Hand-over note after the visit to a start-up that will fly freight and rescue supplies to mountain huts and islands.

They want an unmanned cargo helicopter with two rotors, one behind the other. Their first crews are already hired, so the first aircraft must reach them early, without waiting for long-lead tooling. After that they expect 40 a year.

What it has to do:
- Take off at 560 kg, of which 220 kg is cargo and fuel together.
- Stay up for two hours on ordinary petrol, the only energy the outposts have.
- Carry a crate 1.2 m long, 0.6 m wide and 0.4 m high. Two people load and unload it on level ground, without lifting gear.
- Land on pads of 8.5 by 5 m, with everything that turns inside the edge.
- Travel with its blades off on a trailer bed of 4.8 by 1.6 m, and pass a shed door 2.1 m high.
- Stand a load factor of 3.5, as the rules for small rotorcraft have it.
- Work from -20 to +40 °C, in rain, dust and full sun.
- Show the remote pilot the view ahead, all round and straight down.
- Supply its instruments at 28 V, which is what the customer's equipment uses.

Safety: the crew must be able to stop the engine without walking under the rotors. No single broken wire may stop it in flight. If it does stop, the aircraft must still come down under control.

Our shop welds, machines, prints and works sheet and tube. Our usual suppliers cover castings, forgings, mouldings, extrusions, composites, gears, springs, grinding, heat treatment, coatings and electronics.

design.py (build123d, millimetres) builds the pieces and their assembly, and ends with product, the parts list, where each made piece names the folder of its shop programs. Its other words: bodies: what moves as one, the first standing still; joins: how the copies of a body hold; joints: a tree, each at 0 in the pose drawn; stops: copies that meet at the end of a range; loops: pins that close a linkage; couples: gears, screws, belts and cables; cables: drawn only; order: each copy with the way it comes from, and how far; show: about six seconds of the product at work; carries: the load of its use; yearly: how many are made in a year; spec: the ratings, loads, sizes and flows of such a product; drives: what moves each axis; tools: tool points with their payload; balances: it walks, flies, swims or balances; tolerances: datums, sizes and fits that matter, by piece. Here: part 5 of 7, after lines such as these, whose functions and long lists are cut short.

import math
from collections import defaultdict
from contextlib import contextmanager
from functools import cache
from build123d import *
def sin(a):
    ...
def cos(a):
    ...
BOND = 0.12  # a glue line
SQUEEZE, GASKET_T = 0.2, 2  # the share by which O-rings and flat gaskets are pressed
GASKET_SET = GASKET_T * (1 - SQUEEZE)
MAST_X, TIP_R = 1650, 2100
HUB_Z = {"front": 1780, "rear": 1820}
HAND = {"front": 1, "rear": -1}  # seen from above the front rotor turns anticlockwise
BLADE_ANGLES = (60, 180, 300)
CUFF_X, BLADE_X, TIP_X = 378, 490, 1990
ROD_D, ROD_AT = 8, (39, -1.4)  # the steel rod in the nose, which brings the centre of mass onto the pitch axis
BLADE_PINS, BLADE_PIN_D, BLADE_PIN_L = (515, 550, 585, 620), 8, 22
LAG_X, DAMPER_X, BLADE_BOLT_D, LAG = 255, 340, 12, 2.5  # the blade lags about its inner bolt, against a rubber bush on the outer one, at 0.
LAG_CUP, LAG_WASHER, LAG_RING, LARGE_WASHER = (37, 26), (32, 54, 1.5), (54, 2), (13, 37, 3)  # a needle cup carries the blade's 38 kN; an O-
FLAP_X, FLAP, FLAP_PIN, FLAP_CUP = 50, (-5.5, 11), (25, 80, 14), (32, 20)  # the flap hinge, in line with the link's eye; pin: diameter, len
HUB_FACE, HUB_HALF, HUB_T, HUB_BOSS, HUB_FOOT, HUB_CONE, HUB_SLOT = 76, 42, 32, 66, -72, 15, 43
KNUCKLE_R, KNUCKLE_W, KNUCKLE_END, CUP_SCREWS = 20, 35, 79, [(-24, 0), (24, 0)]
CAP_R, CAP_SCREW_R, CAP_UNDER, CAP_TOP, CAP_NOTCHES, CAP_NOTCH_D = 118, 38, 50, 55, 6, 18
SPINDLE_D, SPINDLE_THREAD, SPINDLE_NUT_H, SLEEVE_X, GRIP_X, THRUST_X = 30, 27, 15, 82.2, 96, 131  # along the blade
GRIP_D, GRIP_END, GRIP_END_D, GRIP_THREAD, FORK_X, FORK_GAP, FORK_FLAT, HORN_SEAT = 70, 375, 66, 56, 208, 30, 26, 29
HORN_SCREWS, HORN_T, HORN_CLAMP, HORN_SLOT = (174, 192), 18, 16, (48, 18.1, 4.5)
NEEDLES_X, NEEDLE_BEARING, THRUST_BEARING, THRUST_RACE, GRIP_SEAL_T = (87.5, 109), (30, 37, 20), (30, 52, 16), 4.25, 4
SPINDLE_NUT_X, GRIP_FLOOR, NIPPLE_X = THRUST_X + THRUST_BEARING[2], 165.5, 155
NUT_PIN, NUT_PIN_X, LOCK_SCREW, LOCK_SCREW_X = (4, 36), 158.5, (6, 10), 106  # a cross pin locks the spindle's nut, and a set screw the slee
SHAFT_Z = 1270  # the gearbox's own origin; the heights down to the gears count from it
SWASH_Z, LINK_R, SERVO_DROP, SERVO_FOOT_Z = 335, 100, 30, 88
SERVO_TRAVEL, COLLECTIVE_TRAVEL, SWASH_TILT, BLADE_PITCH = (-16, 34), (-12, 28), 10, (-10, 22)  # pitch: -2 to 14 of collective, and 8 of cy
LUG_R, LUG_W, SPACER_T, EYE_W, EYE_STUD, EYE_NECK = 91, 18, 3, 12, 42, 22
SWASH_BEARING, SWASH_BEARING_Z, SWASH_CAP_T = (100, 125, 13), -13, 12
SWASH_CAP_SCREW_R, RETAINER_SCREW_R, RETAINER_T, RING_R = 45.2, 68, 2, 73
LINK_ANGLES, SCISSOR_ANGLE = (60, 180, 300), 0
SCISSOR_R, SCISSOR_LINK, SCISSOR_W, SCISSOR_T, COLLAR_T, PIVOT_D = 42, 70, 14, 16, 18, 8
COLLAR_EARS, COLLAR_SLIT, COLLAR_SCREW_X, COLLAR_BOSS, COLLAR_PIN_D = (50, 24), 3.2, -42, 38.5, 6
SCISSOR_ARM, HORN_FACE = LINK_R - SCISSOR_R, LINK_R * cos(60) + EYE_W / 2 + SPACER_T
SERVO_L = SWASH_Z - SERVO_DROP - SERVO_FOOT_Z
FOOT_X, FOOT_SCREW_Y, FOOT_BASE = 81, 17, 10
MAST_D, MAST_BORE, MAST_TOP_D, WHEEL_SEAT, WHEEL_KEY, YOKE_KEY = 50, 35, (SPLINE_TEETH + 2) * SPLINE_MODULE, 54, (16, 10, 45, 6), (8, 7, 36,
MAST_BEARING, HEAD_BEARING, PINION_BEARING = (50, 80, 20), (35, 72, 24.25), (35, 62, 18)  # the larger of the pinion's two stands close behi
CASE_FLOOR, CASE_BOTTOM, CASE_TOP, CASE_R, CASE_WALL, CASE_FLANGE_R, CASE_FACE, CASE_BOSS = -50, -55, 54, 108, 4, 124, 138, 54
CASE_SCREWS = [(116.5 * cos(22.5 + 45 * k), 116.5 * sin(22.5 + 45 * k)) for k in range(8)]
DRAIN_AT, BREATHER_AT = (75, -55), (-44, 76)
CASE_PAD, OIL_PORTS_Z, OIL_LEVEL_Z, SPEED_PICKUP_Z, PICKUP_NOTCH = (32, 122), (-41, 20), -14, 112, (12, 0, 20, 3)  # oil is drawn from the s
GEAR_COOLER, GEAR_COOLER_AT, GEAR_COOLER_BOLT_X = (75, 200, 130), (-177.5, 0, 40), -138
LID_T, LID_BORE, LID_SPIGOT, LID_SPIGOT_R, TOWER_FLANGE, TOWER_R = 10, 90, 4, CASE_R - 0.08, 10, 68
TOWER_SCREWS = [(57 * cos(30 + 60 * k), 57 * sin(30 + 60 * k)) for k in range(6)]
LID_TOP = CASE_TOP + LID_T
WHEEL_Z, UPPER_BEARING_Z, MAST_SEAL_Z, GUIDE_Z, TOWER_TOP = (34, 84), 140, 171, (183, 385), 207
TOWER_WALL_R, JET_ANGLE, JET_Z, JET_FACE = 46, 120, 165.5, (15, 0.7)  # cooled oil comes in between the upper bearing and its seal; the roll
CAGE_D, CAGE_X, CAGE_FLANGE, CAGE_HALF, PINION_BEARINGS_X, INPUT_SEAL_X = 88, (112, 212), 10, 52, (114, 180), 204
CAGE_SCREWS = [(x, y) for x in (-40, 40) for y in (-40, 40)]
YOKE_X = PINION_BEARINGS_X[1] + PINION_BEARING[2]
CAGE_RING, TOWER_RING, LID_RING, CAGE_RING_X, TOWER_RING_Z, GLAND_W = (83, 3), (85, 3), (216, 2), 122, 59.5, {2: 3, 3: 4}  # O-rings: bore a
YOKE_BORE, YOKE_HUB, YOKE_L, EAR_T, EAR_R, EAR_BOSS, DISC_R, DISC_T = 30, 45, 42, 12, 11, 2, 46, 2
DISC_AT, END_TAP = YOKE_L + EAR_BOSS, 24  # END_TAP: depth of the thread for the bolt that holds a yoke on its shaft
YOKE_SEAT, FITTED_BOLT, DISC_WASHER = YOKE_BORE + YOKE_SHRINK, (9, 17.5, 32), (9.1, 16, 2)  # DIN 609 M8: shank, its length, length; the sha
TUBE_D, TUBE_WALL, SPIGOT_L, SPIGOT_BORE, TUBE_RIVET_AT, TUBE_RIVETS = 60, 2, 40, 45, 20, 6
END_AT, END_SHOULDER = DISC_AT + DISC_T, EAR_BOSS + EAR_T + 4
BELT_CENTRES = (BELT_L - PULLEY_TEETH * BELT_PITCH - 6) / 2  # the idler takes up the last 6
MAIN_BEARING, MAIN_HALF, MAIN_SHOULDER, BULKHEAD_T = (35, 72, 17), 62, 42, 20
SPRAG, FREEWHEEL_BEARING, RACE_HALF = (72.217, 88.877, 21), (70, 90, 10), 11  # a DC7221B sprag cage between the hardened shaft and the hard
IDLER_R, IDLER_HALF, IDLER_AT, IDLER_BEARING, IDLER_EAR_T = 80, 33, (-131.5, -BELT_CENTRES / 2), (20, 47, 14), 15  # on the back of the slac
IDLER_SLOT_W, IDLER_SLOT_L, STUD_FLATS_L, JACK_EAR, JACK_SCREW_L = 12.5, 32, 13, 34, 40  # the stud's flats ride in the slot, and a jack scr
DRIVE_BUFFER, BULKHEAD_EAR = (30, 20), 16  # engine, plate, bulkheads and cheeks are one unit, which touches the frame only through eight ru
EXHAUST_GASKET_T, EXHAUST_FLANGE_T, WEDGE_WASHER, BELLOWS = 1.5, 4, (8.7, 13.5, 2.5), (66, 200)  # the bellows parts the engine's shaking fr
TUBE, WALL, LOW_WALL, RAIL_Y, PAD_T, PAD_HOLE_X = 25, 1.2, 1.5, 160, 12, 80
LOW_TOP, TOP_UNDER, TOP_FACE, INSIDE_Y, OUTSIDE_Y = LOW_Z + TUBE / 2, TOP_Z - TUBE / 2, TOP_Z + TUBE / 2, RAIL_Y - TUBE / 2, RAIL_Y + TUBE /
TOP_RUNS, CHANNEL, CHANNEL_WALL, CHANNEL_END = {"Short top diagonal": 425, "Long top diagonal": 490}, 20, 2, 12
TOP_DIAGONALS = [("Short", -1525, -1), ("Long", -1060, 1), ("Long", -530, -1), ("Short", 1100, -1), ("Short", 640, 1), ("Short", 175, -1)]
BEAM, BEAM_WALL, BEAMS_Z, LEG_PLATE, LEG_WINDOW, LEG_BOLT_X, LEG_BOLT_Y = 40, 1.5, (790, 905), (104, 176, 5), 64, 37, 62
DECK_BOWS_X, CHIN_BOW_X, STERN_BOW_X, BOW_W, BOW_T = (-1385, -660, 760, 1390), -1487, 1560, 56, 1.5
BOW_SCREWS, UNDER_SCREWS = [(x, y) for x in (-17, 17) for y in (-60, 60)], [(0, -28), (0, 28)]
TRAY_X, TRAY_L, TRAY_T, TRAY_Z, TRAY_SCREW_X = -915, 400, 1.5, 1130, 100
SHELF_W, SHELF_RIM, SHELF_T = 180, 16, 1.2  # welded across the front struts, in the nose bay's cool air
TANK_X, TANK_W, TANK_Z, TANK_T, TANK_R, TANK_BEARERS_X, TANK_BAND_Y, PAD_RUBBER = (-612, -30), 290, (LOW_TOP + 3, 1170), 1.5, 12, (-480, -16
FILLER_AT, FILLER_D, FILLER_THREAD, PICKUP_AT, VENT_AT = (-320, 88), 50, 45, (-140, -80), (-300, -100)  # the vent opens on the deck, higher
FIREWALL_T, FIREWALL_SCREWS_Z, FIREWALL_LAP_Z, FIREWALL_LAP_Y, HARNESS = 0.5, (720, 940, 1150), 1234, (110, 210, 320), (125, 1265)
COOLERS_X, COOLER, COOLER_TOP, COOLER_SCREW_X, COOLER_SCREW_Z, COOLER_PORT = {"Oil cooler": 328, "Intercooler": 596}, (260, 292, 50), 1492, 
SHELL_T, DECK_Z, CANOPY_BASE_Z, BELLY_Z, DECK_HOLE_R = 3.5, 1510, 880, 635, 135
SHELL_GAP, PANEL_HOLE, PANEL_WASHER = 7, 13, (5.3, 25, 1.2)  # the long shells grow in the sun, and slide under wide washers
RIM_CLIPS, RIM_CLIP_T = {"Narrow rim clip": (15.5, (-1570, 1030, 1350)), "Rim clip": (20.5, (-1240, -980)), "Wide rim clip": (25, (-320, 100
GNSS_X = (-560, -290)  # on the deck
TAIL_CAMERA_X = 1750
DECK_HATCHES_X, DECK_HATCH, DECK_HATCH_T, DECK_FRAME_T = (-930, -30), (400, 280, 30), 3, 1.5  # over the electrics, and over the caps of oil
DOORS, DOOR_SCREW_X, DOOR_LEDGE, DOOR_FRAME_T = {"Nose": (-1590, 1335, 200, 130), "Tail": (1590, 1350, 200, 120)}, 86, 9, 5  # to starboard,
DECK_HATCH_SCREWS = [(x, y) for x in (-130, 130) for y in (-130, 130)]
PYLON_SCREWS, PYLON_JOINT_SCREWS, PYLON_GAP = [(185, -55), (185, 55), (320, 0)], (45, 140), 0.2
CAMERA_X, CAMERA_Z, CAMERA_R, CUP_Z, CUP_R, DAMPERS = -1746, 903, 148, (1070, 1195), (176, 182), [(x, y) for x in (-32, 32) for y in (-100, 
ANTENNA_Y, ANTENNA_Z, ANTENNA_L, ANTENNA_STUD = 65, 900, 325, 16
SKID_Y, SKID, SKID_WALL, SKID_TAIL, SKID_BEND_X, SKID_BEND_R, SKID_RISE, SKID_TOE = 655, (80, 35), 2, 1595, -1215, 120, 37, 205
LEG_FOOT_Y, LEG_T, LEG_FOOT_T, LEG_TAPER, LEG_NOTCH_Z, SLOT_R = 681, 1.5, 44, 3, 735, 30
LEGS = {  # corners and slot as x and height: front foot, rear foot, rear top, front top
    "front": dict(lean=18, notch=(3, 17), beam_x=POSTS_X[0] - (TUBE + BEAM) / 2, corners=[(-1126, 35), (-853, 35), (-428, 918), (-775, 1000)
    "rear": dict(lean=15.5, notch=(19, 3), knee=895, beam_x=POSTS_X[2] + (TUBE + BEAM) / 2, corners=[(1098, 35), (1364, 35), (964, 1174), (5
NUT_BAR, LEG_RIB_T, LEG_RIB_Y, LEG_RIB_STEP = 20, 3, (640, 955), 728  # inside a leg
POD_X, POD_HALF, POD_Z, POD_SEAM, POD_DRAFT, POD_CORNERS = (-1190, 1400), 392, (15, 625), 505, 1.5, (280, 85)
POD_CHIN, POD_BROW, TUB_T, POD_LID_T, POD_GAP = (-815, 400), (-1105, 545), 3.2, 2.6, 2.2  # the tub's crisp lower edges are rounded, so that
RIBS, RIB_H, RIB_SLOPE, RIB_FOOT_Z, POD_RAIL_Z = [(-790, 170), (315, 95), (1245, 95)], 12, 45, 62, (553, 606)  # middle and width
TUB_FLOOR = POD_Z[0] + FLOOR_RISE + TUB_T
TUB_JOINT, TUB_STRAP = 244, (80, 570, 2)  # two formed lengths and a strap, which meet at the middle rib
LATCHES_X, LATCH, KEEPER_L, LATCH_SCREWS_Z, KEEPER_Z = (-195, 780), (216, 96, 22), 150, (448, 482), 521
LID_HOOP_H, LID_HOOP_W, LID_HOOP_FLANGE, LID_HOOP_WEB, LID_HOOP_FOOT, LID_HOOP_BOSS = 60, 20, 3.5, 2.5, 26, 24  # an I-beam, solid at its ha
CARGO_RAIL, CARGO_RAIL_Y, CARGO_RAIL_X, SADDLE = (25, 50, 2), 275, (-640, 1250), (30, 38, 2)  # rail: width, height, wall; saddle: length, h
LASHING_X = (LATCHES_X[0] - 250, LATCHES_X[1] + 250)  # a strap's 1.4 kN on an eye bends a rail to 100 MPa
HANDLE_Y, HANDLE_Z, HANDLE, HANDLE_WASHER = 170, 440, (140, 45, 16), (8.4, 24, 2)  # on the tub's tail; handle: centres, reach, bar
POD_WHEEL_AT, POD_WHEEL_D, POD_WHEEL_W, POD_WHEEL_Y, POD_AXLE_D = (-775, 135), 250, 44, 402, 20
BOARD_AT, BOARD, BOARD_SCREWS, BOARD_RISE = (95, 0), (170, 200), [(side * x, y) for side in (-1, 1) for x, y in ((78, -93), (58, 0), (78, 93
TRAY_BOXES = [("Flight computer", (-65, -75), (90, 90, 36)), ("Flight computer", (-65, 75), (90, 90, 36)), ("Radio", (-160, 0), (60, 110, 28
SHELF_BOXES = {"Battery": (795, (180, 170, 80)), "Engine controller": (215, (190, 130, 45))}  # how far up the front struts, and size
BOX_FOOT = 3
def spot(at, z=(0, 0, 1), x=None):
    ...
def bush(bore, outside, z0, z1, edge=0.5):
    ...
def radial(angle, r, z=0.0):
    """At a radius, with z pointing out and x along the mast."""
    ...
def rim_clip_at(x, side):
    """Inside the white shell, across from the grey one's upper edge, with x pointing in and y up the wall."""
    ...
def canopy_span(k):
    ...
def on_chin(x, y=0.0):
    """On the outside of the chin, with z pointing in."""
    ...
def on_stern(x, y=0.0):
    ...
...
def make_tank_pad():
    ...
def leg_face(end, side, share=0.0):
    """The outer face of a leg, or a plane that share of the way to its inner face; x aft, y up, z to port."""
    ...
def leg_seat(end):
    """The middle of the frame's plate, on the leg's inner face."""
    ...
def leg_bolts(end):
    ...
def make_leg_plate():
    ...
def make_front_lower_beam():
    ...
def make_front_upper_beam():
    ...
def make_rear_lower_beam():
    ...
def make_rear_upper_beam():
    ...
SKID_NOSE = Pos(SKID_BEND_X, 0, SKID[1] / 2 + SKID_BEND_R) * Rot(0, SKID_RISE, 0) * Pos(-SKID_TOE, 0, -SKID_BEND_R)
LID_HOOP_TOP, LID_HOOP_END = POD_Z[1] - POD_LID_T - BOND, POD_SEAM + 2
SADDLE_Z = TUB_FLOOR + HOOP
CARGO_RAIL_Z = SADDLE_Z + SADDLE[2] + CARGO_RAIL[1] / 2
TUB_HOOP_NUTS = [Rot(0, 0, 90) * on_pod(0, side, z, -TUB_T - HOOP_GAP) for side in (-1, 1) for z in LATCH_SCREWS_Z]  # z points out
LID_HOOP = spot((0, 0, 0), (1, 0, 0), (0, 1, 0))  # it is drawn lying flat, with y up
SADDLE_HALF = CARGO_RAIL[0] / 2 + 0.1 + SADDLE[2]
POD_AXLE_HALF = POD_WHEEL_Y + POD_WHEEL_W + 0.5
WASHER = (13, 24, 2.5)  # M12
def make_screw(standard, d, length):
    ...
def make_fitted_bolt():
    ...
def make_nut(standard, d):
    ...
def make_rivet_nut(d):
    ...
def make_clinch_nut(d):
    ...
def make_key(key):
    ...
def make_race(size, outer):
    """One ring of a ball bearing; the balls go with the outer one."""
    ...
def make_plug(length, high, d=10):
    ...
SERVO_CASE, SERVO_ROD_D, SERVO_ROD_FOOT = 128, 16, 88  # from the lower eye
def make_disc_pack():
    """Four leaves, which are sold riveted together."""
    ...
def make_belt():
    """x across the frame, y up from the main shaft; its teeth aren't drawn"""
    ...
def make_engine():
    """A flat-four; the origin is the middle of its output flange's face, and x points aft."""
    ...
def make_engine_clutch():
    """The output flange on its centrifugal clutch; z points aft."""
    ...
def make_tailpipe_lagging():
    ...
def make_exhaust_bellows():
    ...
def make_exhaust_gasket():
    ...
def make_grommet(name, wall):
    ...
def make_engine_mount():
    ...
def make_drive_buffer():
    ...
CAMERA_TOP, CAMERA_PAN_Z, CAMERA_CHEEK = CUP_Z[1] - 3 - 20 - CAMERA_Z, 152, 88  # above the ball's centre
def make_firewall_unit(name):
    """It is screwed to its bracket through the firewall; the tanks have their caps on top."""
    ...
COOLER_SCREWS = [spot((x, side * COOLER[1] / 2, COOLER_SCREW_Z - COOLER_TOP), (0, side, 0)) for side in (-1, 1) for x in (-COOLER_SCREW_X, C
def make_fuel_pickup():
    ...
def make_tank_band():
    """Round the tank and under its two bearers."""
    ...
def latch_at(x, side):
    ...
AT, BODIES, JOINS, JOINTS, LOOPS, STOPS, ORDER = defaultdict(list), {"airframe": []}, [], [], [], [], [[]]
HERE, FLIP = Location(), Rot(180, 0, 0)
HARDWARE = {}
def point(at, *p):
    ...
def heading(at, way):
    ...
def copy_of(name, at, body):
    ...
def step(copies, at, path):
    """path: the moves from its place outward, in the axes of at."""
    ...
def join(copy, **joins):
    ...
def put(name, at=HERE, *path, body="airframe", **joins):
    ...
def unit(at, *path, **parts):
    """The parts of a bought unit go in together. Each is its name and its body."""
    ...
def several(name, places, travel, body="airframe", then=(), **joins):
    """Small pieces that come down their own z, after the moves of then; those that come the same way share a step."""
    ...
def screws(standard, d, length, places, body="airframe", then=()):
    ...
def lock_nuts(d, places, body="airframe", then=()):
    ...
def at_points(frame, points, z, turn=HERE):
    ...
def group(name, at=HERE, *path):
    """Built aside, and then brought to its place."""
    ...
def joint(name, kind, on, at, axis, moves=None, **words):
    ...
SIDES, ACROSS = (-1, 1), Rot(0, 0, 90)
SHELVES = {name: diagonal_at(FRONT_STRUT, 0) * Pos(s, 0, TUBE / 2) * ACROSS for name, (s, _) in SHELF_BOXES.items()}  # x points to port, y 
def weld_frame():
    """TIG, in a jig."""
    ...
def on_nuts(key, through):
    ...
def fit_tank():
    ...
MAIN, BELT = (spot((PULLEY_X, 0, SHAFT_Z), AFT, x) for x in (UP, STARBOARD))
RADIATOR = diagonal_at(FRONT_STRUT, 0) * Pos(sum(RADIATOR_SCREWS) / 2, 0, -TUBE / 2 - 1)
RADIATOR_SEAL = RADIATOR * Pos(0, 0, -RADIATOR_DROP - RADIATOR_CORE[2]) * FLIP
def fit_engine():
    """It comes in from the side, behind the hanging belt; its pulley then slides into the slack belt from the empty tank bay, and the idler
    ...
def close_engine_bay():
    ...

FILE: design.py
def fit_top_diagonals():
    """Where no tray's rim lies under an end, a washer does."""
    level = TOP_FACE + 1 + TRAY_T
    several("Diagonal washer", [Pos(x, y, TOP_FACE + 1) for x, y in DIAGONAL_ENDS if abs(x - TRAY_X) > TRAY_L / 2], 10)
    for kind, x, side in TOP_DIAGONALS:
        length, angle = slope((0, TOP_RUNS[f"{kind} top diagonal"]), 2 * RAIL_Y)
        under_bow = any(x < bow < x + length * cos(angle) for bow in DECK_BOWS_X)
        put(f"{kind} top diagonal", Pos(x, side * RAIL_Y, level) * Rot(0, 0, -side * angle), *([(0, 0, 4), (math.copysign(length + 50, -x), 0, 0)] if under_bow else [(0, 0, 40)]))
    screws("ISO7380", 6, 16, at_points(HERE, DIAGONAL_ENDS, level + CHANNEL_WALL))


def fit_coolers():
    with group("radiator", RADIATOR, (0, 0, -110)):
        core = put("Radiator", RADIATOR)
        put("Radiator seal", RADIATOR_SEAL, (0, 0, 10), glue=core)
    screws("ISO4017", 6, 16, on_nuts("radiator", 3))
    for name, x in COOLERS_X.items():
        at = Pos(x, 0, COOLER_TOP)
        with group(name.lower(), HERE, (0, 0, 200)):
            core = put(name, at)
            put("Cooler seal", at, (0, 0, 10), glue=core)
            for side in SIDES:
                for way in SIDES:
                    put("Cooler foot", Pos(x + way * COOLER_SCREW_X, 0, 0) * Rot(0, 0, 90 - 90 * side), (0, 20, 0))
            screws("ISO7380", 5, 10, [at * seat * Pos(0, 0, COOLER_FOOT_T) for seat in COOLER_SCREWS])
    screws("ISO7380", 5, 12, on_nuts("cooler", COOLER_FOOT_T))


CAMERA, TRAY = Pos(CAMERA_X, 0, CAMERA_Z), Pos(TRAY_X, 0, 0)


def fit_electrics():
    for name, at in SHELVES.items():
        way_out = [(0, 0, 600)] if name == "Battery" else [(0, 0, 90), (400, 0, 0)]
        put(name, at * Pos(0, 0, SHELF_T), *way_out)
        screws("ISO7380", 4, 8, at_points(at, box_screws(SHELF_BOXES[name][1]), SHELF_T + BOX_FOOT), then=[heading(at, move) for move in way_out])
    with group("nose tray", HERE, (0, 0, 220)):
        plate = put("Nose tray", TRAY)
        several("Clinch nut M4", at_points(TRAY, TRAY_NUTS, TRAY_Z, FLIP), 5, press=plate)
        several("Standoff", at_points(TRAY, STANDOFFS, TRAY_Z), -12, press=plate)
        put("Power board", TRAY * Pos(*BOARD_AT, TRAY_Z + BOARD_RISE), (0, 0, 30))
        screws("ISO7380", 4, 8, at_points(TRAY, STANDOFFS, TRAY_Z + BOARD_RISE + 1.6))
        for box, place, _ in TRAY_BOXES:
            put(box, TRAY * Pos(*place, TRAY_Z + TRAY_T), (0, 0, 30))
        screws("ISO7380", 4, 8, at_points(TRAY, TRAY_NUTS, TRAY_Z + TRAY_T + BOX_FOOT))
    screws("ISO7380", 5, 10, on_nuts("tray", TRAY_T))
    put("Camera collar", Pos(CAMERA_X, 0, CUP_Z[0]), (0, 0, -40))
    with group("camera", HERE, (0, 0, -140)):
        unit(CAMERA, base=("Camera base", "airframe"), yoke=("Camera yoke", "camera yoke"), ball=("Camera ball", "camera ball"))
        several("Camera damper", at_points(CAMERA, DAMPERS, CAMERA_TOP), 20)
    screws("ISO7380", 6, 10, at_points(Pos(CAMERA_X, 0, 0), DAMPERS, CUP_Z[1] + 1.5))
    joint("camera pan", "hinge", "airframe", CAMERA * Pos(0, 0, CAMERA_PAN_Z + 15), UP, "camera yoke", range=[-180, 180])
    joint("camera tilt", "hinge", "camera yoke", CAMERA, STARBOARD, "camera ball", range=[-90, 20])


def bearing(name, at, travel, inner, outer, shaft=None, housing=None):
    """inner and outer: the bodies of its rings."""
    rings = unit(at, (0, 0, travel), inner=(f"{name} inner ring", inner), outer=(f"{name} outer ring", outer))
    for ring, seat in zip(rings, (shaft, housing)):
        join(ring, press=[seat] if seat else [])
    return rings


def key(name, sizes, d, at, z, shaft, body, *path):
    put(name, at * radial(0, d / 2 - sizes[3], z), *(path or [(0, 0, 15)]), body=body, press=shaft)

def fit_yoke(at, shaft, then=()):
    """A keyed yoke with its disc pack; z points toward the drive tube. then: the way out of the frame."""
    several("Shaft yoke", [at], YOKE_L + 2, "shaft", then, press=shaft)
    several("End washer", [at * Pos(0, 0, YOKE_L)], 10, "shaft", then)
    screws("ISO4017", 10, 25, [at * Pos(0, 0, YOKE_L + 4)], "shaft", then)
    several("Disc pack", [at * Pos(0, 0, DISC_AT)], 20, "shaft", then)
    ears_at = [(-DISC_R, 0), (DISC_R, 0)]
    several("Disc washer", at_points(at, ears_at, END_AT), 10, "shaft", then)
    several("Fitted bolt", at_points(at, ears_at, END_AT + DISC_WASHER[2]), FITTED_BOLT[2] + 2, "shaft", then)
    lock_nuts(8, at_points(at, ears_at, YOKE_L - EAR_T, FLIP), "shaft", then)


def bolt_tube_end(at, then):
    ears_at = [(0, -DISC_R), (0, DISC_R)]
    several("Fitted bolt", at_points(at, ears_at, END_AT + EAR_BOSS + EAR_T), FITTED_BOLT[2] + 2, "shaft", then)
    several("Disc washer", at_points(at, ears_at, DISC_AT, FLIP), 20, "shaft")
    lock_nuts(8, at_points(at, ears_at, DISC_AT - DISC_WASHER[2], FLIP), "shaft")


MAIN_ENDS = {"front": MAIN * FLIP, "rear": MAIN}
GEARBOXES = {end: Pos(-hand * MAST_X, 0, SHAFT_Z) * Rot(0, 0, 90 - 90 * hand) for end, hand in HAND.items()}
INPUT = spot((0, 0, 0), AFT, UP)


def fit_idler():
    at, race = BELT * Pos(*IDLER_AT), IDLER_HALF - 2 - IDLER_BEARING[2]
    with group("idler", BELT, (-6, 0, 0), (0, 0, -36), (-160, 0, 0)):
        drum = put("Idler", at, body="idler")
        rings = bearing("Idler bearing", at * Pos(0, 0, race), 20, "airframe", "idler", housing=drum)[:1]
        put("Idler spacer", at, (0, 0, -55))
        rings += bearing("Idler bearing", at * FLIP * Pos(0, 0, race), 20, "airframe", "idler", housing=drum)[:1]
        put("Idler stud", at, (0, 0, -130), press=rings)
        put("Idler sleeve", at, (0, 0, 70))
    jack = BELT * Pos(0, -BELT_CENTRES, MAIN_HALF) * JACK
    put("Jam nut M6", jack, (0, 0, 10))
    screws("ISO4017", 6, JACK_SCREW_L, [jack * Pos(0, 0, JACK_SCREW_L - JACK_EAR + IDLER_BEARING[0] / 2)])
    put("Washer M12", at * Pos(0, 0, MAIN_HALF + IDLER_EAR_T), (0, 0, 24))
    lock_nuts(12, [at * Pos(0, 0, MAIN_HALF + IDLER_EAR_T + WASHER[2])])
    joint("idler", "hinge", "airframe", at, UP)


def fit_main_shaft():
    several("Drive buffer", on_nuts("buffer", 0), 22)
    with group("main shaft", HERE, (0, 0, 500)):
        shaft = put("Main shaft", MAIN, body="shaft")
        with group("shaft pulley", MAIN, (0, 0, 140)):
            pulley = put("Shaft pulley", MAIN, body="shaft")
            put("Freewheel", MAIN * Pos(0, 0, -SPRAG[2] / 2), (0, 0, -45), body="shaft", press=[pulley, shaft])
        for at in MAIN_ENDS.values():  # their seals keep the sprags' grease in
            put("Freewheel bearing", at * Pos(0, 0, RACE_HALF), (0, 0, 100), body="shaft", press=[pulley, shaft])
        put("Belt", BELT, (0, 0, 140))
        for end, at in MAIN_ENDS.items():
            seat = spot(point(at, 0, 0, MAIN_HALF - BULKHEAD_T), heading(at, UP), (0, -HAND[end], 0))
            with group(f"{end} bulkhead", at, (0, 0, 70)):
                bearing("Main bearing", at * Pos(0, 0, MAIN_HALF - MAIN_BEARING[2]), 20, "shaft", "airframe", shaft, put("Bulkhead", seat))
            key("Yoke key", YOKE_KEY, YOKE_BORE, at, MAIN_HALF + YOKE_L / 2, shaft, "shaft")
        fit_yoke(MAIN_ENDS["rear"] * Pos(0, 0, MAIN_HALF), shaft)  # the front one follows the tank, which it overhangs
    screws("ISO4762", 8, 25, on_nuts("buffer", DRIVE_BUFFER[1] + BULKHEAD_EAR))
    joint("main shaft", "hinge", "airframe", MAIN, DOWN, "shaft")


def fit_drive_tube(end):
    near, far = MAIN_ENDS[end] * Pos(0, 0, MAIN_HALF), GEARBOXES[end] * INPUT * Pos(0, 0, YOKE_X)
    with group(f"{end} drive tube", near, (0, 0, 1900)):
        tube = put(f"{end.title()} drive tube", near * Pos(0, 0, END_AT + END_SHOULDER) * ACROSS, body="shaft")
        for yoke in (near, far):
            at = yoke * Pos(0, 0, END_AT) * ACROSS
            put("Tube end", at, (0, 0, -SPIGOT_L - 5), body="shaft", glue=tube)
            several("Tube rivet", [at * radial(360 * k / TUBE_RIVETS, TUBE_D / 2, END_SHOULDER + TUBE_RIVET_AT) for k in range(TUBE_RIVETS)], 15, "shaft")
    bolt_tube_end(near, then=[(0, 0, 500)])


def rod_end(at, body, ball_body, left=False):
    """Its stud points along -z into a link, and a thin nut locks it."""
    HARDWARE["Jam nut M8"] = "ISO4035 M8"
    nut, name = ("Left-hand jam nut", "Left-hand rod end") if left else ("Jam nut M8", "Rod end")
    put(nut, at * Pos(0, 0, -EYE_NECK), (0, 0, 10), body=body)
    unit(at, (0, 0, 26), eye=(f"{name} eye", body), ball=(f"{name} ball", ball_body))


def eye_at(frame, angle, z, stud_up):
    return frame * Rot(0, 0, angle) * Pos(LINK_R, 0, z) * Rot(0, 0, -90) * Rot(0, 180 * stud_up, 0)


def eye_seat(frame, angle, z):
    """The face of the lug that a rod end is bolted to."""
    return frame * radial(angle, LUG_R, z)


def bolt_eye(seat, body):
    screws("ISO4762", 8, 30, [seat * Pos(0, 0, SPACER_T + EYE_W)], body)


def scissor(name, frame, ball_z, way, base, ring):
    """way: 1 if its collar is above the ring."""
    collar, arm, link = frame * Pos(SCISSOR_R, 0, ball_z + way * SCISSOR_LINK) * Rot(90, 0, 0), f"{name} arm", f"{name} link"
    knee, seat = collar * Pos(SCISSOR_ARM, 0, 0), eye_seat(frame, SCISSOR_ANGLE, ball_z)
    put("Eye spacer", seat, (0, 0, 10), body=ring)
    with group(name, frame, (40, 0, 0)):
        fork = put("Scissor arm", collar, body=arm)
        put("Scissor link", knee * Rot(0, 0, -90 * way), (0, 30 * way, 0), body=link)
        put("Pivot pin", knee * Pos(0, 0, -SCISSOR_W), (0, 0, 30), body=arm, press=fork)
        rod_end(eye_at(frame, SCISSOR_ANGLE, ball_z, way > 0), link, ring)
    put("Pivot pin", collar * Pos(0, 0, -SCISSOR_W), (0, 0, 30), body=arm, press=fork)
    bolt_eye(seat, ring)
    joint(arm, "hinge", base, collar, UP, range=[-16, 35])
    joint(link, "hinge", arm, knee, UP, range=[-26, 18] if way > 0 else [-46, 14])
    LOOPS.append({"between": [link, ring], "type": "ball", "at": point(eye_at(frame, SCISSOR_ANGLE, ball_z, 0)), "axis": heading(seat, UP)})


def fit_actuator(end, k, angle):
    box, name, ring = GEARBOXES[end], f"{end} actuator {k}", f"{end} fixed ring"
    at, seats = box * Rot(0, 0, angle) * Pos(LINK_R, 0, SERVO_FOOT_Z), {"airframe": eye_seat(box, angle, SERVO_FOOT_Z), ring: eye_seat(box, angle, SWASH_Z - SERVO_DROP)}
    for body, seat in seats.items():
        put("Eye spacer", seat, (0, 0, 10), body=body)
    with group(name, at, (60, 0, 0)):
        unit(at, case=("Actuator case", f"{name} case"), rod=("Actuator rod", f"{name} rod"))
        rod_end(eye_at(box, angle, SERVO_FOOT_Z, True), f"{name} case", "airframe")
        rod_end(eye_at(box, angle, SWASH_Z - SERVO_DROP, False), f"{name} rod", ring)
    for body, seat in seats.items():
        bolt_eye(seat, body)
    joint(f"{name} foot", "ball", "airframe", at, UP, f"{name} case", range={"tilt": [-4, 4], "lean": [-4, 4], "turn": [-4, 4]})
    joint(name, "slide", f"{name} case", at * Pos(0, 0, SERVO_CASE), UP, f"{name} rod", range=list(SERVO_TRAVEL))
    LOOPS.append({"between": [f"{name} rod", ring], "type": "ball", "at": point(at, 0, 0, SERVO_L), "axis": heading(at, AFT)})


def turning_frame(end):
    return Pos(-HAND[end] * MAST_X, 0, SHAFT_Z + SWASH_Z) * Rot(0, 0, 180)


def clamp_collar(name, at, travel, body, shaft, pin):
    collar = put(name, at, (0, 0, travel), body=body, clamp=shaft)
    put(f"Collar pin 6x{pin}", at * radial(90, COLLAR_BOSS - pin), (0, 0, pin + 2), body=body, press=collar)
    screws("ISO4762", 6, 25, [at * spot((COLLAR_SCREW_X, COLLAR_EARS[1] / 2, 0), STARBOARD)], body)


def fit_swashplate(end, shaft, guide):
    box, mast_body, slider, fixed, turning = GEARBOXES[end], *(f"{end} {body}" for body in ("mast", "swash ball", "fixed ring", "turning ring"))
    centre, turns = box * Pos(0, 0, SWASH_Z), turning_frame(end)
    clamp_collar("Guide collar", centre * Pos(0, 0, -SERVO_DROP - SCISSOR_LINK), 400, "airframe", guide, 12)
    with group(f"{end} swashplate", HERE, (0, 0, 320)):
        ring = put("Fixed ring", centre, body=fixed)
        with group(f"{end} turning ring", HERE, (0, 0, 30)):
            bearing("Swash bearing", centre * Pos(0, 0, SWASH_BEARING_Z), -20, fixed, turning, ring, put("Turning ring", turns, body=turning))
            put("Bearing retainer", turns * Pos(0, 0, SWASH_BEARING_Z - RETAINER_T), (0, 0, -10), body=turning)
            screws("ISO7380", 4, 10, at_points(turns, RETAINER_SCREWS, SWASH_BEARING_Z - RETAINER_T, FLIP), turning)
        put("Swash ball", centre, (0, 0, 40), body=slider)
        put("Swash cap", centre, (0, 0, 30), body=fixed)
        screws("ISO4762", 4, 20, at_points(centre, SWASH_CAP_SCREWS, SWASH_CAP_T), fixed)
    clamp_collar("Mast collar", turns * Pos(0, 0, SCISSOR_LINK), 220, mast_body, shaft, 18)
    joint(f"{end} collective", "slide", "airframe", centre, UP, slider, range=list(COLLECTIVE_TRAVEL))
    joint(f"{end} cyclic", "ball", slider, centre, UP, fixed, range={"tilt": [-SWASH_TILT, SWASH_TILT], "lean": [-SWASH_TILT, SWASH_TILT], "turn": [-4, 4]})
    joint(turning, "hinge", fixed, centre * Pos(0, 0, SWASH_BEARING_Z / 2), (0, 0, HAND[end]))
    scissor(f"{end} fixed scissor", centre, -SERVO_DROP, -1, "airframe", fixed)
    scissor(f"{end} driving scissor", turns, 0, 1, mast_body, turning)
    for k, angle in enumerate(LINK_ANGLES):
        fit_actuator(end, k + 1, angle)


def fit_gearbox(end):
    box, mast_body = GEARBOXES[end], f"{end} mast"
    cage_at, (first, second) = box * INPUT, PINION_BEARINGS_X
    # The mast's taper bearings come apart: cups are pressed into case and tower, and cones onto the mast, on the bench, so that no press bears on the rollers.
    lower, upper = box * Pos(0, 0, CASE_FLOOR), box * Pos(0, 0, UPPER_BEARING_Z + MAST_BEARING[2]) * FLIP
    with group(f"{end} gearbox", box, (-20, 0, 0), (0, 0, 250)):
        case = put("Gearbox case", box)
        put("Drain plug", box * Pos(*DRAIN_AT, CASE_BOTTOM) * FLIP, (0, 0, 10))
        several("Oil elbow", [box * radial(90, CASE_PAD[1], z) for z in OIL_PORTS_Z], 12)
        several("Sight glass", [box * at for at in GLASSES], 12)
        put("Mast bearing outer ring", lower, (0, 0, 110), press=case)
        with group(f"{end} pinion", box, (80, 0, 0)):
            cage = put("Pinion cage", cage_at)
            put("Cage shim", cage_at * Pos(0, 0, CASE_FACE), (0, 0, -35))
            put("Cage O-ring", cage_at * Pos(0, 0, CAGE_RING_X), (0, 0, -15))
            cones = bearing("Pinion head bearing", cage_at * Pos(0, 0, first + HEAD_BEARING[2]) * FLIP, 35, "shaft", "airframe", housing=cage)[:1]
            put("Pinion spacer", cage_at, (0, 0, 80), body="shaft")
            cones += bearing("Pinion bearing", cage_at * Pos(0, 0, second), 35, "shaft", "airframe", housing=cage)[:1]
            pinion = put("Bevel pinion", cage_at, (0, 0, -135), body="shaft", press=cones)
            key("Yoke key", YOKE_KEY, YOKE_BORE, cage_at, YOKE_X + YOKE_L / 2, pinion, "shaft", (0, 0, 5), (40, 0, 0))
            put("Input seal", cage_at * Pos(0, 0, INPUT_SEAL_X), (0, 0, 40), press=cage)
            fit_yoke(cage_at * Pos(0, 0, YOKE_X), pinion)
        screws("ISO4762", 8, 25, at_points(cage_at, CAGE_SCREWS, CASE_FACE + CAGE_FLANGE))
        with group(f"{end} mast", box, (0, 0, 110)):
            shaft = put(f"{end.title()} mast", box, body=mast_body)
            key("Wheel key", WHEEL_KEY, WHEEL_SEAT, box, sum(WHEEL_Z) / 2, shaft, mast_body)
            put("Bevel wheel", box, (0, 0, -140), body=mast_body, press=shaft)
            put("Wheel spacer", box, (0, 0, -90), body=mast_body)
            put("Mast bearing inner ring", lower, (0, 0, -25), body=mast_body, press=shaft)
            # The pinion and the lower bearings dip in the sump's oil; the upper bearing, which carries the lift, has its own jet.
            put("Mast bearing inner ring", upper, (0, 0, -480), body=mast_body, press=shaft)
        with group(f"{end} gearbox lid", box, (0, 0, 570)):
            put("Gearbox lid", box)
            put("Lid O-ring", box * Pos(0, 0, CASE_TOP + LID_RING[1] * (1 - SQUEEZE) / 2), (0, 0, -10))
        screws("ISO4762", 6, 25, at_points(box, CASE_SCREWS, LID_TOP))
        put("Breather", box * Pos(*BREATHER_AT, LID_TOP), (0, 0, 12))
        with group(f"{end} tower", box, (0, 0, 570)):
            tower = put("Mast tower", box)
            put("Tower shim", box * Pos(0, 0, LID_TOP), (0, 0, -15))
            put("Tower O-ring", box * Pos(0, 0, TOWER_RING_Z), (0, 0, -10))
            put("Mast seal", box * Pos(0, 0, MAST_SEAL_Z), (0, 0, -130), press=tower)
            put("Mast bearing outer ring", upper, (0, 0, 110), press=tower)
            guide = put("Swash guide", box, (0, 0, 30), press=tower)  # in a jig, which sets its dowel hole
        screws("ISO4762", 8, 20, at_points(box, TOWER_SCREWS, LID_TOP + TOWER_FLANGE))
        put("Speed pickup", box * radial(0, TOWER_WALL_R, SPEED_PICKUP_Z), (0, 0, 20))
        put("Oil jet", box * radial(JET_ANGLE, TOWER_WALL_R - JET_FACE[1], JET_Z), (0, 0, 12))
        for angle in LINK_ANGLES:
            put("Actuator foot", box * Rot(0, 0, angle) * spot((FOOT_X, 0, LID_TOP), AFT, STARBOARD), (0, 20, 0))
        screws("ISO4762", 6, 20, at_points(box, FOOT_SCREWS, LID_TOP + FOOT_BASE))
        joint(f"{end} rotor", "hinge", "airframe", box * Pos(0, 0, UPPER_BEARING_Z + 10), (0, 0, HAND[end]), mast_body)
        fit_swashplate(end, shaft, guide)
    screws("ISO4762", 10, 20, at_points(box, LID_BOLTS, LID_TOP))
    bolt_tube_end(cage_at * Pos(0, 0, YOKE_X), then=[heading(box, (120, 0, 0)), (0, 0, 500)])
    put("Gear oil cooler", box, (0, 0, 160))
    screws("ISO4017", 6, 16, at_points(box, [(GEAR_COOLER_BOLT_X, side * RAIL_Y) for side in SIDES], TOP_FACE + 5 - SHAFT_Z))


def panel_screws(length, places):
    """They are only snugged, in thread locker, so that the shell can slide."""
    several("Panel washer", places, 10)
    screws("ISO7380", 5, length, [at * Pos(0, 0, PANEL_WASHER[2]) for at in places])


def close_hull():
    with group("belly panel", HERE, (0, 0, -520)):
        belly = put("Belly panel")
        grommet = put("Drain grommet", DRAIN_VALVE * FLIP, (0, 0, -15), snap=belly)
        put("Drain valve", DRAIN_VALVE * Pos(0, 0, 3), (0, 0, 25), press=grommet)
    with group("chin panel", HERE, (0, 0, -620)):
        chin = put("Chin panel")
        for side, name in zip(SIDES, ("Port", "Starboard")):
            floor = lamp_plane(side).location
            with group(f"{name.lower()} lamp", HERE, (0, -40 * side, 0), (0, 0, 300)):
                housing = put(f"{name} lamp housing", glue=chin)
                put("Lamp board", floor * Pos(40, 0, 0), (0, 0, 60), glue=housing)
            put("Lamp lens", floor * Pos(0, 0, BOND), (0, 0, 60), glue=housing)  # lens and board are bedded in silicone, and cut out from outside to change them
    with group("stern panel", HERE, (0, 0, -720)):
        stern = put("Stern panel")
        for side, name in zip(SIDES, ("Port", "Starboard")):
            put(f"{name} tail lens", HERE, (0, -40 * side, 0), (0, 0, 200), glue=stern)
        put("Tail camera lens", on_stern(TAIL_CAMERA_X) * FLIP, (0, 0, 30))
        put("Tail camera case", on_stern(TAIL_CAMERA_X) * Pos(0, 0, SHELL_T), (0, 0, 30))
    panel_screws(12, on_nuts("belly", SHELL_T))
    screws("ISO7380", 5, 10, at_points(on_stern(STERN_BOW_X), UNDER_SCREWS, 0, FLIP))
    put("Antenna base", HERE, (0, 0, -30))
    screws("ISO7380", 5, 25, at_points(on_chin(CHIN_BOW_X), UNDER_SCREWS, -14, FLIP))
    several("Antenna", [Pos(CHIN_BOW_X, side * ANTENNA_Y, ANTENNA_Z) for side in SIDES], -20)


def fit_landing_gear(side, name):
    """TIG welded."""
    track = Pos(0, side * SKID_Y, 0)
    with group(f"{name} landing gear", HERE, (0, 200 * side, 0)):
        skid = put("Skid", track)
        for end in LEGS:
            outer, middle, inner = (leg_face(end, side, share) for share in (0, 0.5, 1))
            with group(f"{end} {name} leg", HERE, (0, 0, 30)):
                skin = put(f"{end.title()} {name} leg", outer, weld=skid)
                if end == "front":
                    frame = put("Hatch frame", outer * Pos(0, 0, side * 1.5 * LEG_T), (0, 0, 110 * side), weld=skin)
                liner = put(f"{end.title()} slot liner", middle, (0, 0, 110 * side), weld=skin)
                with group(f"{end} {name} leg back", inner, (0, 0, 40 * side)):
                    back = put(f"{end.title()} leg back", inner * Pos(0, 0, -side * LEG_T / 2), weld=[skin, liner, skid])
                    for way in SIDES:
                        bar = put("Leg nut bar", inner * Pos(*leg_seat(end), -side * LEG_T) * Pos(way * LEG_BOLT_X, 0, 0) * (FLIP if side > 0 else HERE), (0, 0, 20), weld=back)
                        rib_at = middle * Pos(LEGS[end]["beam_x"] + way * (LEG_BOLT_X + (NUT_BAR + LEG_RIB_T) / 2), 0, 0) * Rot(0, 90 * side, 0)
                        put(f"{end.title()} leg rib", rib_at, (30, 0, 0), weld=[back, bar, skin])  # to the outer face by plug welds, which are dressed flush
        put("Leg hatch", leg_face("front", side) * Pos(0, 0, side * LEG_T / 2), (0, 0, -20 * side), glue=frame)
        for at in (SKID_NOSE * spot((0, 0, 0), FORE, UP), spot((SKID_TAIL, 0, SKID[1] / 2), AFT, UP)):
            put("Skid cap", track * at, (0, 0, 25), glue=skid)
    for end in LEGS:
        screws("ISO4017", 10, 25, at_points(leg_face(end, side, 1), leg_bolts(end), side * LEG_PLATE[2], HERE if side > 0 else FLIP), then=[(0, -(60 if end == "front" else 113) * side, 0), (0, 0, 800)])


def close_cowls():
    for k, name in enumerate(("Nose cowl", "Mid cowl", "Tail cowl")):
        x0, x1 = canopy_span(k)
        with group(name.lower(), HERE, (0, 0, 950)):
            cowl = put(name)
            several("Rivet nut M5", [Pos(x, y, DECK_Z) for x, y in PYLON_NUTS if x0 < x < x1], 20, crimp=cowl)
            for clip, (_, places) in RIM_CLIPS.items():
                for at in (rim_clip_at(x, side) for x in places if x0 < x < x1 for side in SIDES):
                    put(clip, at, (30, 0, 0), glue=cowl)
            if x0 < FILLER_AT[0] < x1:
                put("Neck grommet", Pos(*FILLER_AT, DECK_Z) * FLIP, (0, 0, -15), snap=cowl)
                several("Satellite antenna", [Pos(x, 0, DECK_Z) for x in GNSS_X], 15)
                put("Deck vent", Pos(*VENT_AT, DECK_Z), (0, 0, 22))
                several("Jam nut M8", at_points(HERE, [VENT_AT, *((x, 0) for x in GNSS_X)], BOW_TOP, FLIP), 20)
            for end in (end for end, (x, *_) in DOORS.items() if x0 < x < x1):
                with group(f"{end.lower()} door frame", HERE, (0, -60, 0), (0, 0, -250)):
                    frame = put(f"{end} door frame", glue=cowl)
                    several("Insert M4", [at * Pos(0, 0, -SHELL_T - 0.6) for at in door_screws(end)], 10, press=frame)
            for at in (Pos(x, 0, BOW_TOP - BOND - DECK_FRAME_T) for x in DECK_HATCHES_X if x0 < x < x1):
                with group(f"frame in the {name.lower()}", HERE, (0, 0, -650)):
                    frame = put("Deck hatch frame", at, glue=cowl)
                    several("Clinch nut M5", at_points(at, DECK_HATCH_SCREWS, 0, FLIP), 5, press=frame)
    panel_screws(10, at_points(HERE, DECK_SCREWS, DECK_Z))
    for at in (Pos(x, 0, BOW_TOP - BOND) for x in DECK_HATCHES_X):
        put("Hatch gasket", at, (0, 0, 20))
        put("Deck hatch", at * Pos(0, 0, GASKET_SET), (0, 0, 20))
        screws("ISO7380", 5, 10, at_points(at, DECK_HATCH_SCREWS, GASKET_SET + DECK_HATCH_T))
    for end in DOORS:
        put(f"{end} door", HERE, (0, 30, 0))
        screws("ISO7380", 4, 10, [at * Pos(0, 0, -0.8) for at in door_screws(end)])
    mouth = Pos(*FILLER_AT, TANK_Z[1] + NECK_L)
    put("Cap gasket", mouth, (0, 0, 10))
    put("Filler cap", mouth * Pos(0, 0, GASKET_SET), (0, 0, 20))

def fit_head(end):
    hand, mast_body, turning = HAND[end], f"{end} mast", f"{end} turning ring"
    hub = Pos(-hand * MAST_X, 0, HUB_Z[end]) * Rot(0, 0, 180)
    arms = {f"{end} blade {k + 1}": hub * Rot(0, 0, angle - 180) for k, angle in enumerate(BLADE_ANGLES)}
    with group(f"{end} head", HERE, (0, 0, 130)):
        forks = put("Hub", hub, body=mast_body)
        for body, arm in arms.items():
            axis, flaps, hinge = arm * INPUT, f"{body} spindle", arm * spot((FLAP_X, 0, 0), STARBOARD, UP)
            with group(f"{body} grip", axis, (0, 0, 55)):
                spindle = put("Spindle", axis, body=flaps)
                put("Thrust washer", axis, (0, 0, 90), body=flaps)
                with group(f"{body} sleeve", axis, (0, 0, 85)):
                    sleeve = put("Bearing sleeve", axis, body=body)
                    for x in NEEDLES_X[::-1]:
                        put("Needle bearing", axis * Pos(0, 0, x), (0, 0, -50), body=body, press=sleeve)
                    put("Grip seal", axis * Pos(0, 0, SLEEVE_X + 0.5), (0, 0, -10), body=body, press=sleeve)
                unit(axis * Pos(0, 0, THRUST_X), (0, 0, 35), washer=("Thrust bearing shaft washer", flaps), rollers=("Thrust bearing rollers", body))
                nut = put("Spindle nut", axis, (0, 0, 20), body=flaps)
                put("Nut pin", axis * NUT_LOCK * Pos(0, 0, -NUT_PIN[1]), (0, 0, NUT_PIN[1] + 2), body=flaps, press=[nut, spindle])
                put("Blade grip", axis, (0, 0, 80), body=body)
                put("Sleeve lock screw", axis * SLEEVE_LOCK, (0, 0, LOCK_SCREW[1] + 2), body=body)
                put("Grease nipple", axis * radial(0, GRIP_D / 2, NIPPLE_X), (0, 0, 10), body=body)
            put("Flap pin", hinge, (0, 0, 90), body=flaps, press=spindle)
            for side in SIDES:
                put("Flap bearing", arm * cheek(side), (0, 0, 25), body=mast_body, press=forks)
                put("Cup plate", arm * cheek(side), (0, 0, 10), body=mast_body)
                screws("ISO7380", 5, 10, at_points(arm * cheek(side), CUP_SCREWS, 2), mast_body)
            # The blade's pull holds it out in flight; at rest it lies on its droop stop.
            joint(f"{body} flap", "hinge", mast_body, arm * Pos(FLAP_X, 0, 0), PORT, flaps, range=list(FLAP), holds_by="posed")
            STOPS.extend({"joint": f"{body} flap", "at": angle, "between": [spindle, forks]} for angle in FLAP)
            joint(f"{body} pitch", "hinge", flaps, arm * Pos(sum(NEEDLES_X) / 2 + 10, 0, 0), (hand, 0, 0), body, range=list(BLADE_PITCH))
    put("Mast nut", hub * Pos(0, 0, HUB_T), (0, 0, 20), body=mast_body)
    rise = HUB_Z[end] - SHAFT_Z - SWASH_Z
    for body, arm in arms.items():
        link, angle, horn = f"{body} link", 60 * hand, arm * (HERE if hand > 0 else FLIP)
        head = arm * Pos(LINK_R * cos(angle), LINK_R * sin(angle), 0) * Rot(0, 0, -90)
        upper, lower = arm * spot((HORN_FACE, LINK_R * sin(angle), 0), FORE), eye_seat(arm, angle, -rise)
        put("Eye spacer", lower, (0, 0, 10), body=turning)
        with group(link, lower, (0, 0, 70)):
            put(f"{end.title()} pitch link", eye_at(arm, angle, EYE_NECK - rise, False), body=link)
            rod_end(eye_at(arm, angle, -rise, True), link, turning, left=True)
            rod_end(head, link, body)
            put("Eye spacer", upper, (0, 0, -10), body=body)
            put("Pitch horn", horn, (20, 0, 0), body=body)
            bolt_eye(upper, body)
        screws("ISO4762", 8, 30, [horn * spot((x, HORN_SEAT + HORN_CLAMP, 0), STARBOARD) for x in HORN_SCREWS], body)
        bolt_eye(lower, turning)
        joint(link, "ball", turning, eye_at(arm, angle, -rise, False), UP, range={"tilt": [-SWASH_TILT, SWASH_TILT], "lean": [-SWASH_TILT, SWASH_TILT], "turn": [-4, 4]})
        LOOPS.append({"between": [link, body], "type": "ball", "at": point(head), "axis": heading(upper, UP)})
    put("Hub cap", hub, (0, 0, 20), body=mast_body)
    screws("ISO4762", 6, 30, at_points(hub, CAP_SCREWS, CAP_TOP - 7), mast_body)
    deck = Pos(-hand * MAST_X, 0, DECK_Z)
    put(f"{end.title()} pylon", deck, (0, 0, 4.5), (220, 0, 0))
    screws("ISO4762", 5, 16, at_points(deck, PYLON_SCREWS, 5))
    put(f"{end.title()} pylon nose", deck, (0, 0, 4.5), (-150, 0, 0))
    several("Pylon screw", [deck * at for at in pylon_screws(end)], 15)
    for body, arm in arms.items():
        lags, middle = f"{body} root", arm * Pos((BLADE_X + TIP_X) / 2, 0, 0) * Rot(0, 0, 90 - 90 * hand)
        with group(body, arm, (170, 0, 0)):
            tang = arm * (HERE if hand > 0 else FLIP)
            root = put("Blade root", tang, body=lags)
            put("Lag bearing", tang * Pos(LAG_X, 0, 0), (0, 0, 35), body=lags, press=root)
            put("Grease nipple", tang * LAG_NIPPLE, (0, 0, 10), body=lags)
            for face in (tang * Pos(LAG_X, 0, 0) * turn * Pos(0, 0, TANG_T / 2) for turn in (HERE, FLIP)):
                put("Lag washer", face, (0, 0, 10), body=lags, glue=root)
                put("Lag O-ring", face * Pos(0, 0, (FORK_GAP - TANG_T) / 4), (0, 0, 10), body=lags)
            damper, sleeve = unit(arm * Pos(DAMPER_X, 0, 0), (0, 0, 35), rubber=("Lag damper", lags), sleeve=("Lag damper sleeve", body))
            join(damper, press=root)
            put(f"{end.title()} blade cuff", arm, (270, 0, 0), body=lags, glue=root)
            with group(f"{body} aerofoil", arm, (160, 0, 0)):
                spar = put(f"{end.title()} blade", arm, body=lags, glue=root)
                put("Balance rod", middle * spot((0, *ROD_AT), AFT), (0, 0, 1510), body=lags, glue=spar)
                core = put("Blade core", middle, (0, -20, 0), body=lags, glue=spar)
                for face in (1, 2):
                    put("Blade skin", middle * skin_at(face), (0, 0, 30 - 20 * face), body=lags, glue=[spar, core])
            # Once the bond has cured, the pins' holes are drilled and reamed through spar and root together.
            several("Blade pin", at_points(arm, [(x, 0) for x in BLADE_PINS], -BLADE_PIN_L / 2), 25, lags, press=[root, spar])
            put(f"{end.title()} blade tip", arm, (70, 0, 0), body=lags, glue=spar)
        put("Lag pin", arm * Pos(LAG_X, 0, 0), (0, 0, -75), body=body)
        put("Large washer M12", arm * Pos(LAG_X, 0, FORK_FLAT), (0, 0, 22), body=body)
        screws("ISO10642", BLADE_BOLT_D, 70, [arm * Pos(DAMPER_X, 0, -FORK_FLAT) * FLIP], body)
        lock_nuts(BLADE_BOLT_D, [arm * Pos(LAG_X, 0, FORK_FLAT + LARGE_WASHER[2]), arm * Pos(DAMPER_X, 0, FORK_FLAT)], body)
        joint(f"{body} lag", "hinge", body, arm * Pos(LAG_X, 0, 0), (0, 0, -hand), lags, range=[-LAG, LAG], holds_by=[damper, sleeve])


def hang_pod():
    for x, y in POD_HANGERS:
        put("Pod hanger", Pos(x, y, 0), (0, 0, -20))
    with group("pod lid", HERE, (0, 0, -630)):
        lid = put("Pod lid")
        for x in LATCHES_X:
            put("Lid hoop", Pos(x, 0, 0) * LID_HOOP, (0, -130, 0), glue=lid)
        put("Pod seal", HERE, (0, 0, -20), glue=lid)
        for side, name in zip(SIDES, ("Port", "Starboard")):
            put(f"{name} pod rail", on_pod(0, side, POD_RAIL_Z[0], BOND) * Pos(0, -POD_RAIL_Z[0], 0), (0, 0, 20), glue=lid)
    screws("ISO4017", 10, 90, at_points(HERE, POD_HANGERS, LID_HOOP_TOP - LID_HOOP_H, FLIP))
    with group("pod tub", HERE, (0, 0, POD_WHEEL_D / 2 - POD_WHEEL_AT[1]), (2800, 0, 0)):  # down onto its wheels, and out between the rear legs
        tub = put("Front tub")
        tubs = [tub, put("Rear tub", HERE, (30, 0, 0))]
        put("Tub strap", Pos(TUB_JOINT, 0, TUB_FLOOR + BOND / 2), (0, 0, 490), glue=tubs)
        for x, half in zip(LATCHES_X, tubs):
            with group(f"tub hoop at {x}", HERE, (0, 0, 490)):
                at = Pos(x, 0, 0) * Rot(0, 0, -90)
                hoop = put("Tub hoop", at, glue=half)
                several("Rail saddle", [Pos(x, side * CARGO_RAIL_Y, SADDLE_Z) for side in SIDES], 20, weld=hoop)
                several("Rivet nut M8", [at * nut for nut in TUB_HOOP_NUTS], 20, crimp=hoop)
                for side in SIDES:
                    put("Hoop spigot", Pos(x, 0, 0) * Rot(0, 0, 90 * side), (20 * sin(POD_DRAFT), 0, 20 * cos(POD_DRAFT)), glue=hoop)
        for side in SIDES:
            at = Pos(0, side * CARGO_RAIL_Y, CARGO_RAIL_Z)
            rail, eyes = put("Cargo rail", at, (0, 0, 50)), at_points(at, [(x, 0) for x in LASHING_X], CARGO_RAIL[1] / 2)
            several("Rivet nut M8", eyes, 25, crimp=rail)
            several("Lashing eye", [nut * Pos(0, 0, 1) for nut in eyes], 16)
            screws("ISO4017", 8, 40, [at * spot((x, -side * SADDLE_HALF, 0), (0, -side, 0)) for x in LATCHES_X])
            lock_nuts(8, [at * spot((x, side * SADDLE_HALF, 0), (0, side, 0)) for x in LATCHES_X])
        several("Tub handle", [on_tail(side * HANDLE_Y) for side in SIDES], 20)
        several("Large washer M8", [at * FLIP * Pos(0, 0, TUB_T) for at in HANDLE_SCREWS], 10)
        screws("ISO4762", 8, 20, [at * FLIP * Pos(0, 0, TUB_T + HANDLE_WASHER[2]) for at in HANDLE_SCREWS])
        put("Pod axle", spot((POD_WHEEL_AT[0], 0, POD_WHEEL_AT[1]), STARBOARD), (0, 0, 900), glue=tub)
        for side, name in zip(SIDES, ("port", "starboard")):
            axle = spot((POD_WHEEL_AT[0], 0, POD_WHEEL_AT[1]), (0, side, 0), AFT)
            put("Pod wheel", axle * Pos(0, 0, POD_WHEEL_Y), (0, 0, 70), body=f"{name} pod wheel")
            put("End washer", axle * Pos(0, 0, POD_AXLE_HALF), (0, 0, 10))
            screws("ISO7380", 10, 20, [axle * Pos(0, 0, POD_AXLE_HALF + 4)])
            joint(f"{name} pod wheel", "hinge", "airframe", axle * Pos(0, 0, POD_WHEEL_Y + POD_WHEEL_W / 2), UP)
    for x in LATCHES_X:
        for side in SIDES:
            body, keeper = latch_at(x, side), on_pod(x, side, KEEPER_Z)
            step([copy_of("Latch body", body, "airframe"), copy_of("Latch keeper", keeper, "airframe")], body, [(0, 0, 30)])
            screws("ISO7380", 8, 30, [*(on_pod(x, side, z, 12) for z in LATCH_SCREWS_Z), keeper * Pos(0, 0, 13)])


weld_frame()
fit_main_shaft()
fit_engine()
fit_tank()
fit_yoke(MAIN_ENDS["front"] * Pos(0, 0, MAIN_HALF), "Main shaft-1", then=[(0, -80, 0), (0, 0, 500)])
close_engine_bay()
fit_electrics()
for which in HAND:
    fit_drive_tube(which)
    fit_gearbox(which)
fit_top_diagonals()
fit_coolers()
close_hull()
fit_landing_gear(-1, "port")
fit_landing_gear(1, "starboard")
close_cowls()
for which in HAND:
    fit_head(which)
hang_pod()


def copies(name, piece):
    return [at * piece for at in AT[name]]


if __name__ == "__main__":
    assembly = Compound(children=[
        *copies("Lower longeron", make_lower_longeron()),  # Lower longeron
        *copies("Cross tube", make_cross_tube()),  # Cross tube
        *copies("Engine bearer", make_engine_bearer()),  # Engine bearer
        *copies("Post", make_post()),  # Post
        *copies("Firewall post", make_firewall_post()),  # Firewall post
        *copies("Top longeron", make_top_longeron()),  # Top longeron
        *copies("Front strut", make_front_strut()),  # Front strut
        *copies("Rear strut", make_rear_strut()),  # Rear strut
        *copies("Tailpipe strut", make_tailpipe_strut()),  # Tailpipe strut
        *copies("Tank bay brace", make_tank_bay_brace()),  # Tank bay brace
        *copies("Gearbox brace", make_gearbox_brace()),  # Gearbox brace
        *copies("Front post brace", make_front_post_brace()),  # Front post brace
        *copies("Rear post brace", make_rear_post_brace()),  # Rear post brace
        *copies("Short plan brace", make_short_plan_brace()),  # Short plan brace
        *copies("Long plan brace", make_long_plan_brace()),  # Long plan brace
        *copies("Front lower beam", make_front_lower_beam()),  # Front lower beam
        *copies("Front upper beam", make_front_upper_beam()),  # Front upper beam
        *copies("Leg plate", make_leg_plate()),  # Leg plate
        *copies("Rear lower beam", make_rear_lower_beam()),  # Rear lower beam
        *copies("Rear upper beam", make_rear_upper_beam()),  # Rear upper beam
        *copies("Pad", make_pad()),  # Pad
        *copies("Deck bow", make_deck_bow()),  # Deck bow
        *copies("Clinch nut M5", make_clinch_nut(5)),  # Clinch nut M5
        *copies("Keel bow", make_keel_bow()),  # Keel bow
        *copies("Camera hanger", make_camera_hanger()),  # Camera hanger
        *copies("Tall unit bracket", make_tall_unit_bracket()),  # Tall unit bracket
        *copies("Short unit bracket", make_short_unit_bracket()),  # Short unit bracket
        *copies("Rivet nut M5", make_rivet_nut(5)),  # Rivet nut M5
        *copies("Rivet nut M8", make_rivet_nut(8)),  # Rivet nut M8
        *copies("Rivet nut M6", make_rivet_nut(6)),  # Rivet nut M6
        *copies("Rivet nut M10", make_rivet_nut(10)),  # Rivet nut M10
        *copies("Drive buffer", make_drive_buffer()),  # Drive buffer
        *copies("Main shaft", make_main_shaft()),  # Main shaft
        *copies("Shaft pulley", make_shaft_pulley()),  # Shaft pulley
        *copies("Freewheel", bush(SPRAG[0], SPRAG[1], 0, SPRAG[2])),  # Freewheel
        *copies("Freewheel bearing", bush(*FREEWHEEL_BEARING[:2], 0, FREEWHEEL_BEARING[2], 0.3)),  # Freewheel bearing
        *copies("Belt", make_belt()),  # Belt
        *copies("Bulkhead", make_bulkhead()),  # Bulkhead
        *copies("Main bearing inner ring", make_race(MAIN_BEARING, outer=False)),  # Main bearing inner ring
        *copies("Main bearing outer ring", make_race(MAIN_BEARING, outer=True)),  # Main bearing outer ring
        *copies("Yoke key", make_key(YOKE_KEY)),  # Yoke key
        *copies("Shaft yoke", make_shaft_yoke()),  # Shaft yoke
        *copies("End washer", make_end_washer()),  # End washer
        *copies("Hexagon bolt M10x25", make_screw("ISO4017", 10, 25)),  # Hexagon bolt M10x25
        *copies("Disc pack", make_disc_pack()),  # Disc pack
        *copies("Disc washer", bush(*DISC_WASHER[:2], 0, DISC_WASHER[2], 0.6)),  # Disc washer
        *copies("Fitted bolt", make_fitted_bolt()),  # Fitted bolt
        *copies("Lock nut M8", make_nut("ISO7040", 8)),  # Lock nut M8
        *copies("Cap screw M8x25", make_screw("ISO4762", 8, 25)),  # Cap screw M8x25
        *copies("Engine", make_engine()),  # Engine
        *copies("Engine clutch", make_engine_clutch()),  # Engine clutch
        *copies("Engine plate", make_engine_plate()),  # Engine plate
        *copies("Cap screw M10x45", make_screw("ISO4762", 10, 45)),  # Cap screw M10x45
        *copies("Engine mount", make_engine_mount()),  # Engine mount
        *copies("Hexagon bolt M10x12", make_screw("ISO4017", 10, 12)),  # Hexagon bolt M10x12
        *copies("Engine pulley", make_engine_pulley()),  # Engine pulley
        *copies("Idler", make_idler()),  # Idler
        *copies("Idler bearing inner ring", make_race(IDLER_BEARING, outer=False)),  # Idler bearing inner ring
        *copies("Idler bearing outer ring", make_race(IDLER_BEARING, outer=True)),  # Idler bearing outer ring
        *copies("Idler spacer", make_idler_spacer()),  # Idler spacer
        *copies("Idler stud", make_idler_stud()),  # Idler stud
        *copies("Idler sleeve", make_idler_sleeve()),  # Idler sleeve
        *copies("Jam nut M6", make_nut("ISO4035", 6)),  # Jam nut M6
        *copies("Hexagon bolt M6x40", make_screw("ISO4017", 6, 40)),  # Hexagon bolt M6x40
        *copies("Washer M12", bush(*WASHER[:2], 0, WASHER[2], 0)),  # Washer M12
        *copies("Lock nut M12", make_nut("ISO7040", 12)),  # Lock nut M12
        *copies("Drive cheek", make_drive_cheek()),  # Drive cheek
        *copies("Cap screw M8x20", make_screw("ISO4762", 8, 20)),  # Cap screw M8x20
        *copies("Tailpipe", make_tailpipe()),  # Tailpipe
        *copies("Tailpipe flange", make_tailpipe_flange()),  # Tailpipe flange
        *copies("Exhaust gasket", make_exhaust_gasket()),  # Exhaust gasket
        *copies("Exhaust bellows", make_exhaust_bellows()),  # Exhaust bellows
        *copies("Tailpipe hanger", make_tailpipe_hanger()),  # Tailpipe hanger
        *copies("Wedge-lock washer", bush(*WEDGE_WASHER[:2], 0, WEDGE_WASHER[2], 0)),  # Wedge-lock washer
        *copies("Tailpipe lagging", make_tailpipe_lagging()),  # Tailpipe lagging
        *copies("Tank pad", make_tank_pad()),  # Tank pad
        *copies("Tank top", make_tank_top()),  # Tank top
        *copies("Tank bottom", make_tank_bottom()),  # Tank bottom
        *copies("Tank web", make_tank_web()),  # Tank web
        *copies("Tank baffle", make_tank_baffle()),  # Tank baffle
        *copies("Tank side", make_tank_side()),  # Tank side
        *copies("Tank drain side", make_tank_drain_side()),  # Tank drain side
        *copies("Drain boss", make_drain_boss()),  # Drain boss
        *copies("Drain tube", make_drain_tube()),  # Drain tube
        *copies("Tank sump", make_tank_sump()),  # Tank sump
        *copies("Drain elbow", make_plug(8, 17)),  # Drain elbow
        *copies("Filler neck", make_filler_neck()),  # Filler neck
        *copies("Pickup gasket", make_pickup_gasket()),  # Pickup gasket
        *copies("Fuel pickup", make_fuel_pickup()),  # Fuel pickup
        *copies("Cap screw M5x10", make_screw("ISO4762", 5, 10)),  # Cap screw M5x10
        *copies("Tank band", make_tank_band()),  # Tank band
        *copies("Firewall", make_firewall()),  # Firewall
        *copies("Grommet", make_grommet("Grommet", FIREWALL_T)),  # Grommet
        *copies("Button screw M5x10", make_screw("ISO7380", 5, 10)),  # Button screw M5x10
        *copies("Firewall top", make_firewall_top()),  # Firewall top
        *copies("Top grommet", make_grommet("Top grommet", FIREWALL_T)),  # Top grommet
        *copies("Air filter", make_firewall_unit("Air filter")),  # Air filter
        *copies("Button screw M5x8", make_screw("ISO7380", 5, 8)),  # Button screw M5x8
        *copies("Fuel pump", make_firewall_unit("Fuel pump")),  # Fuel pump
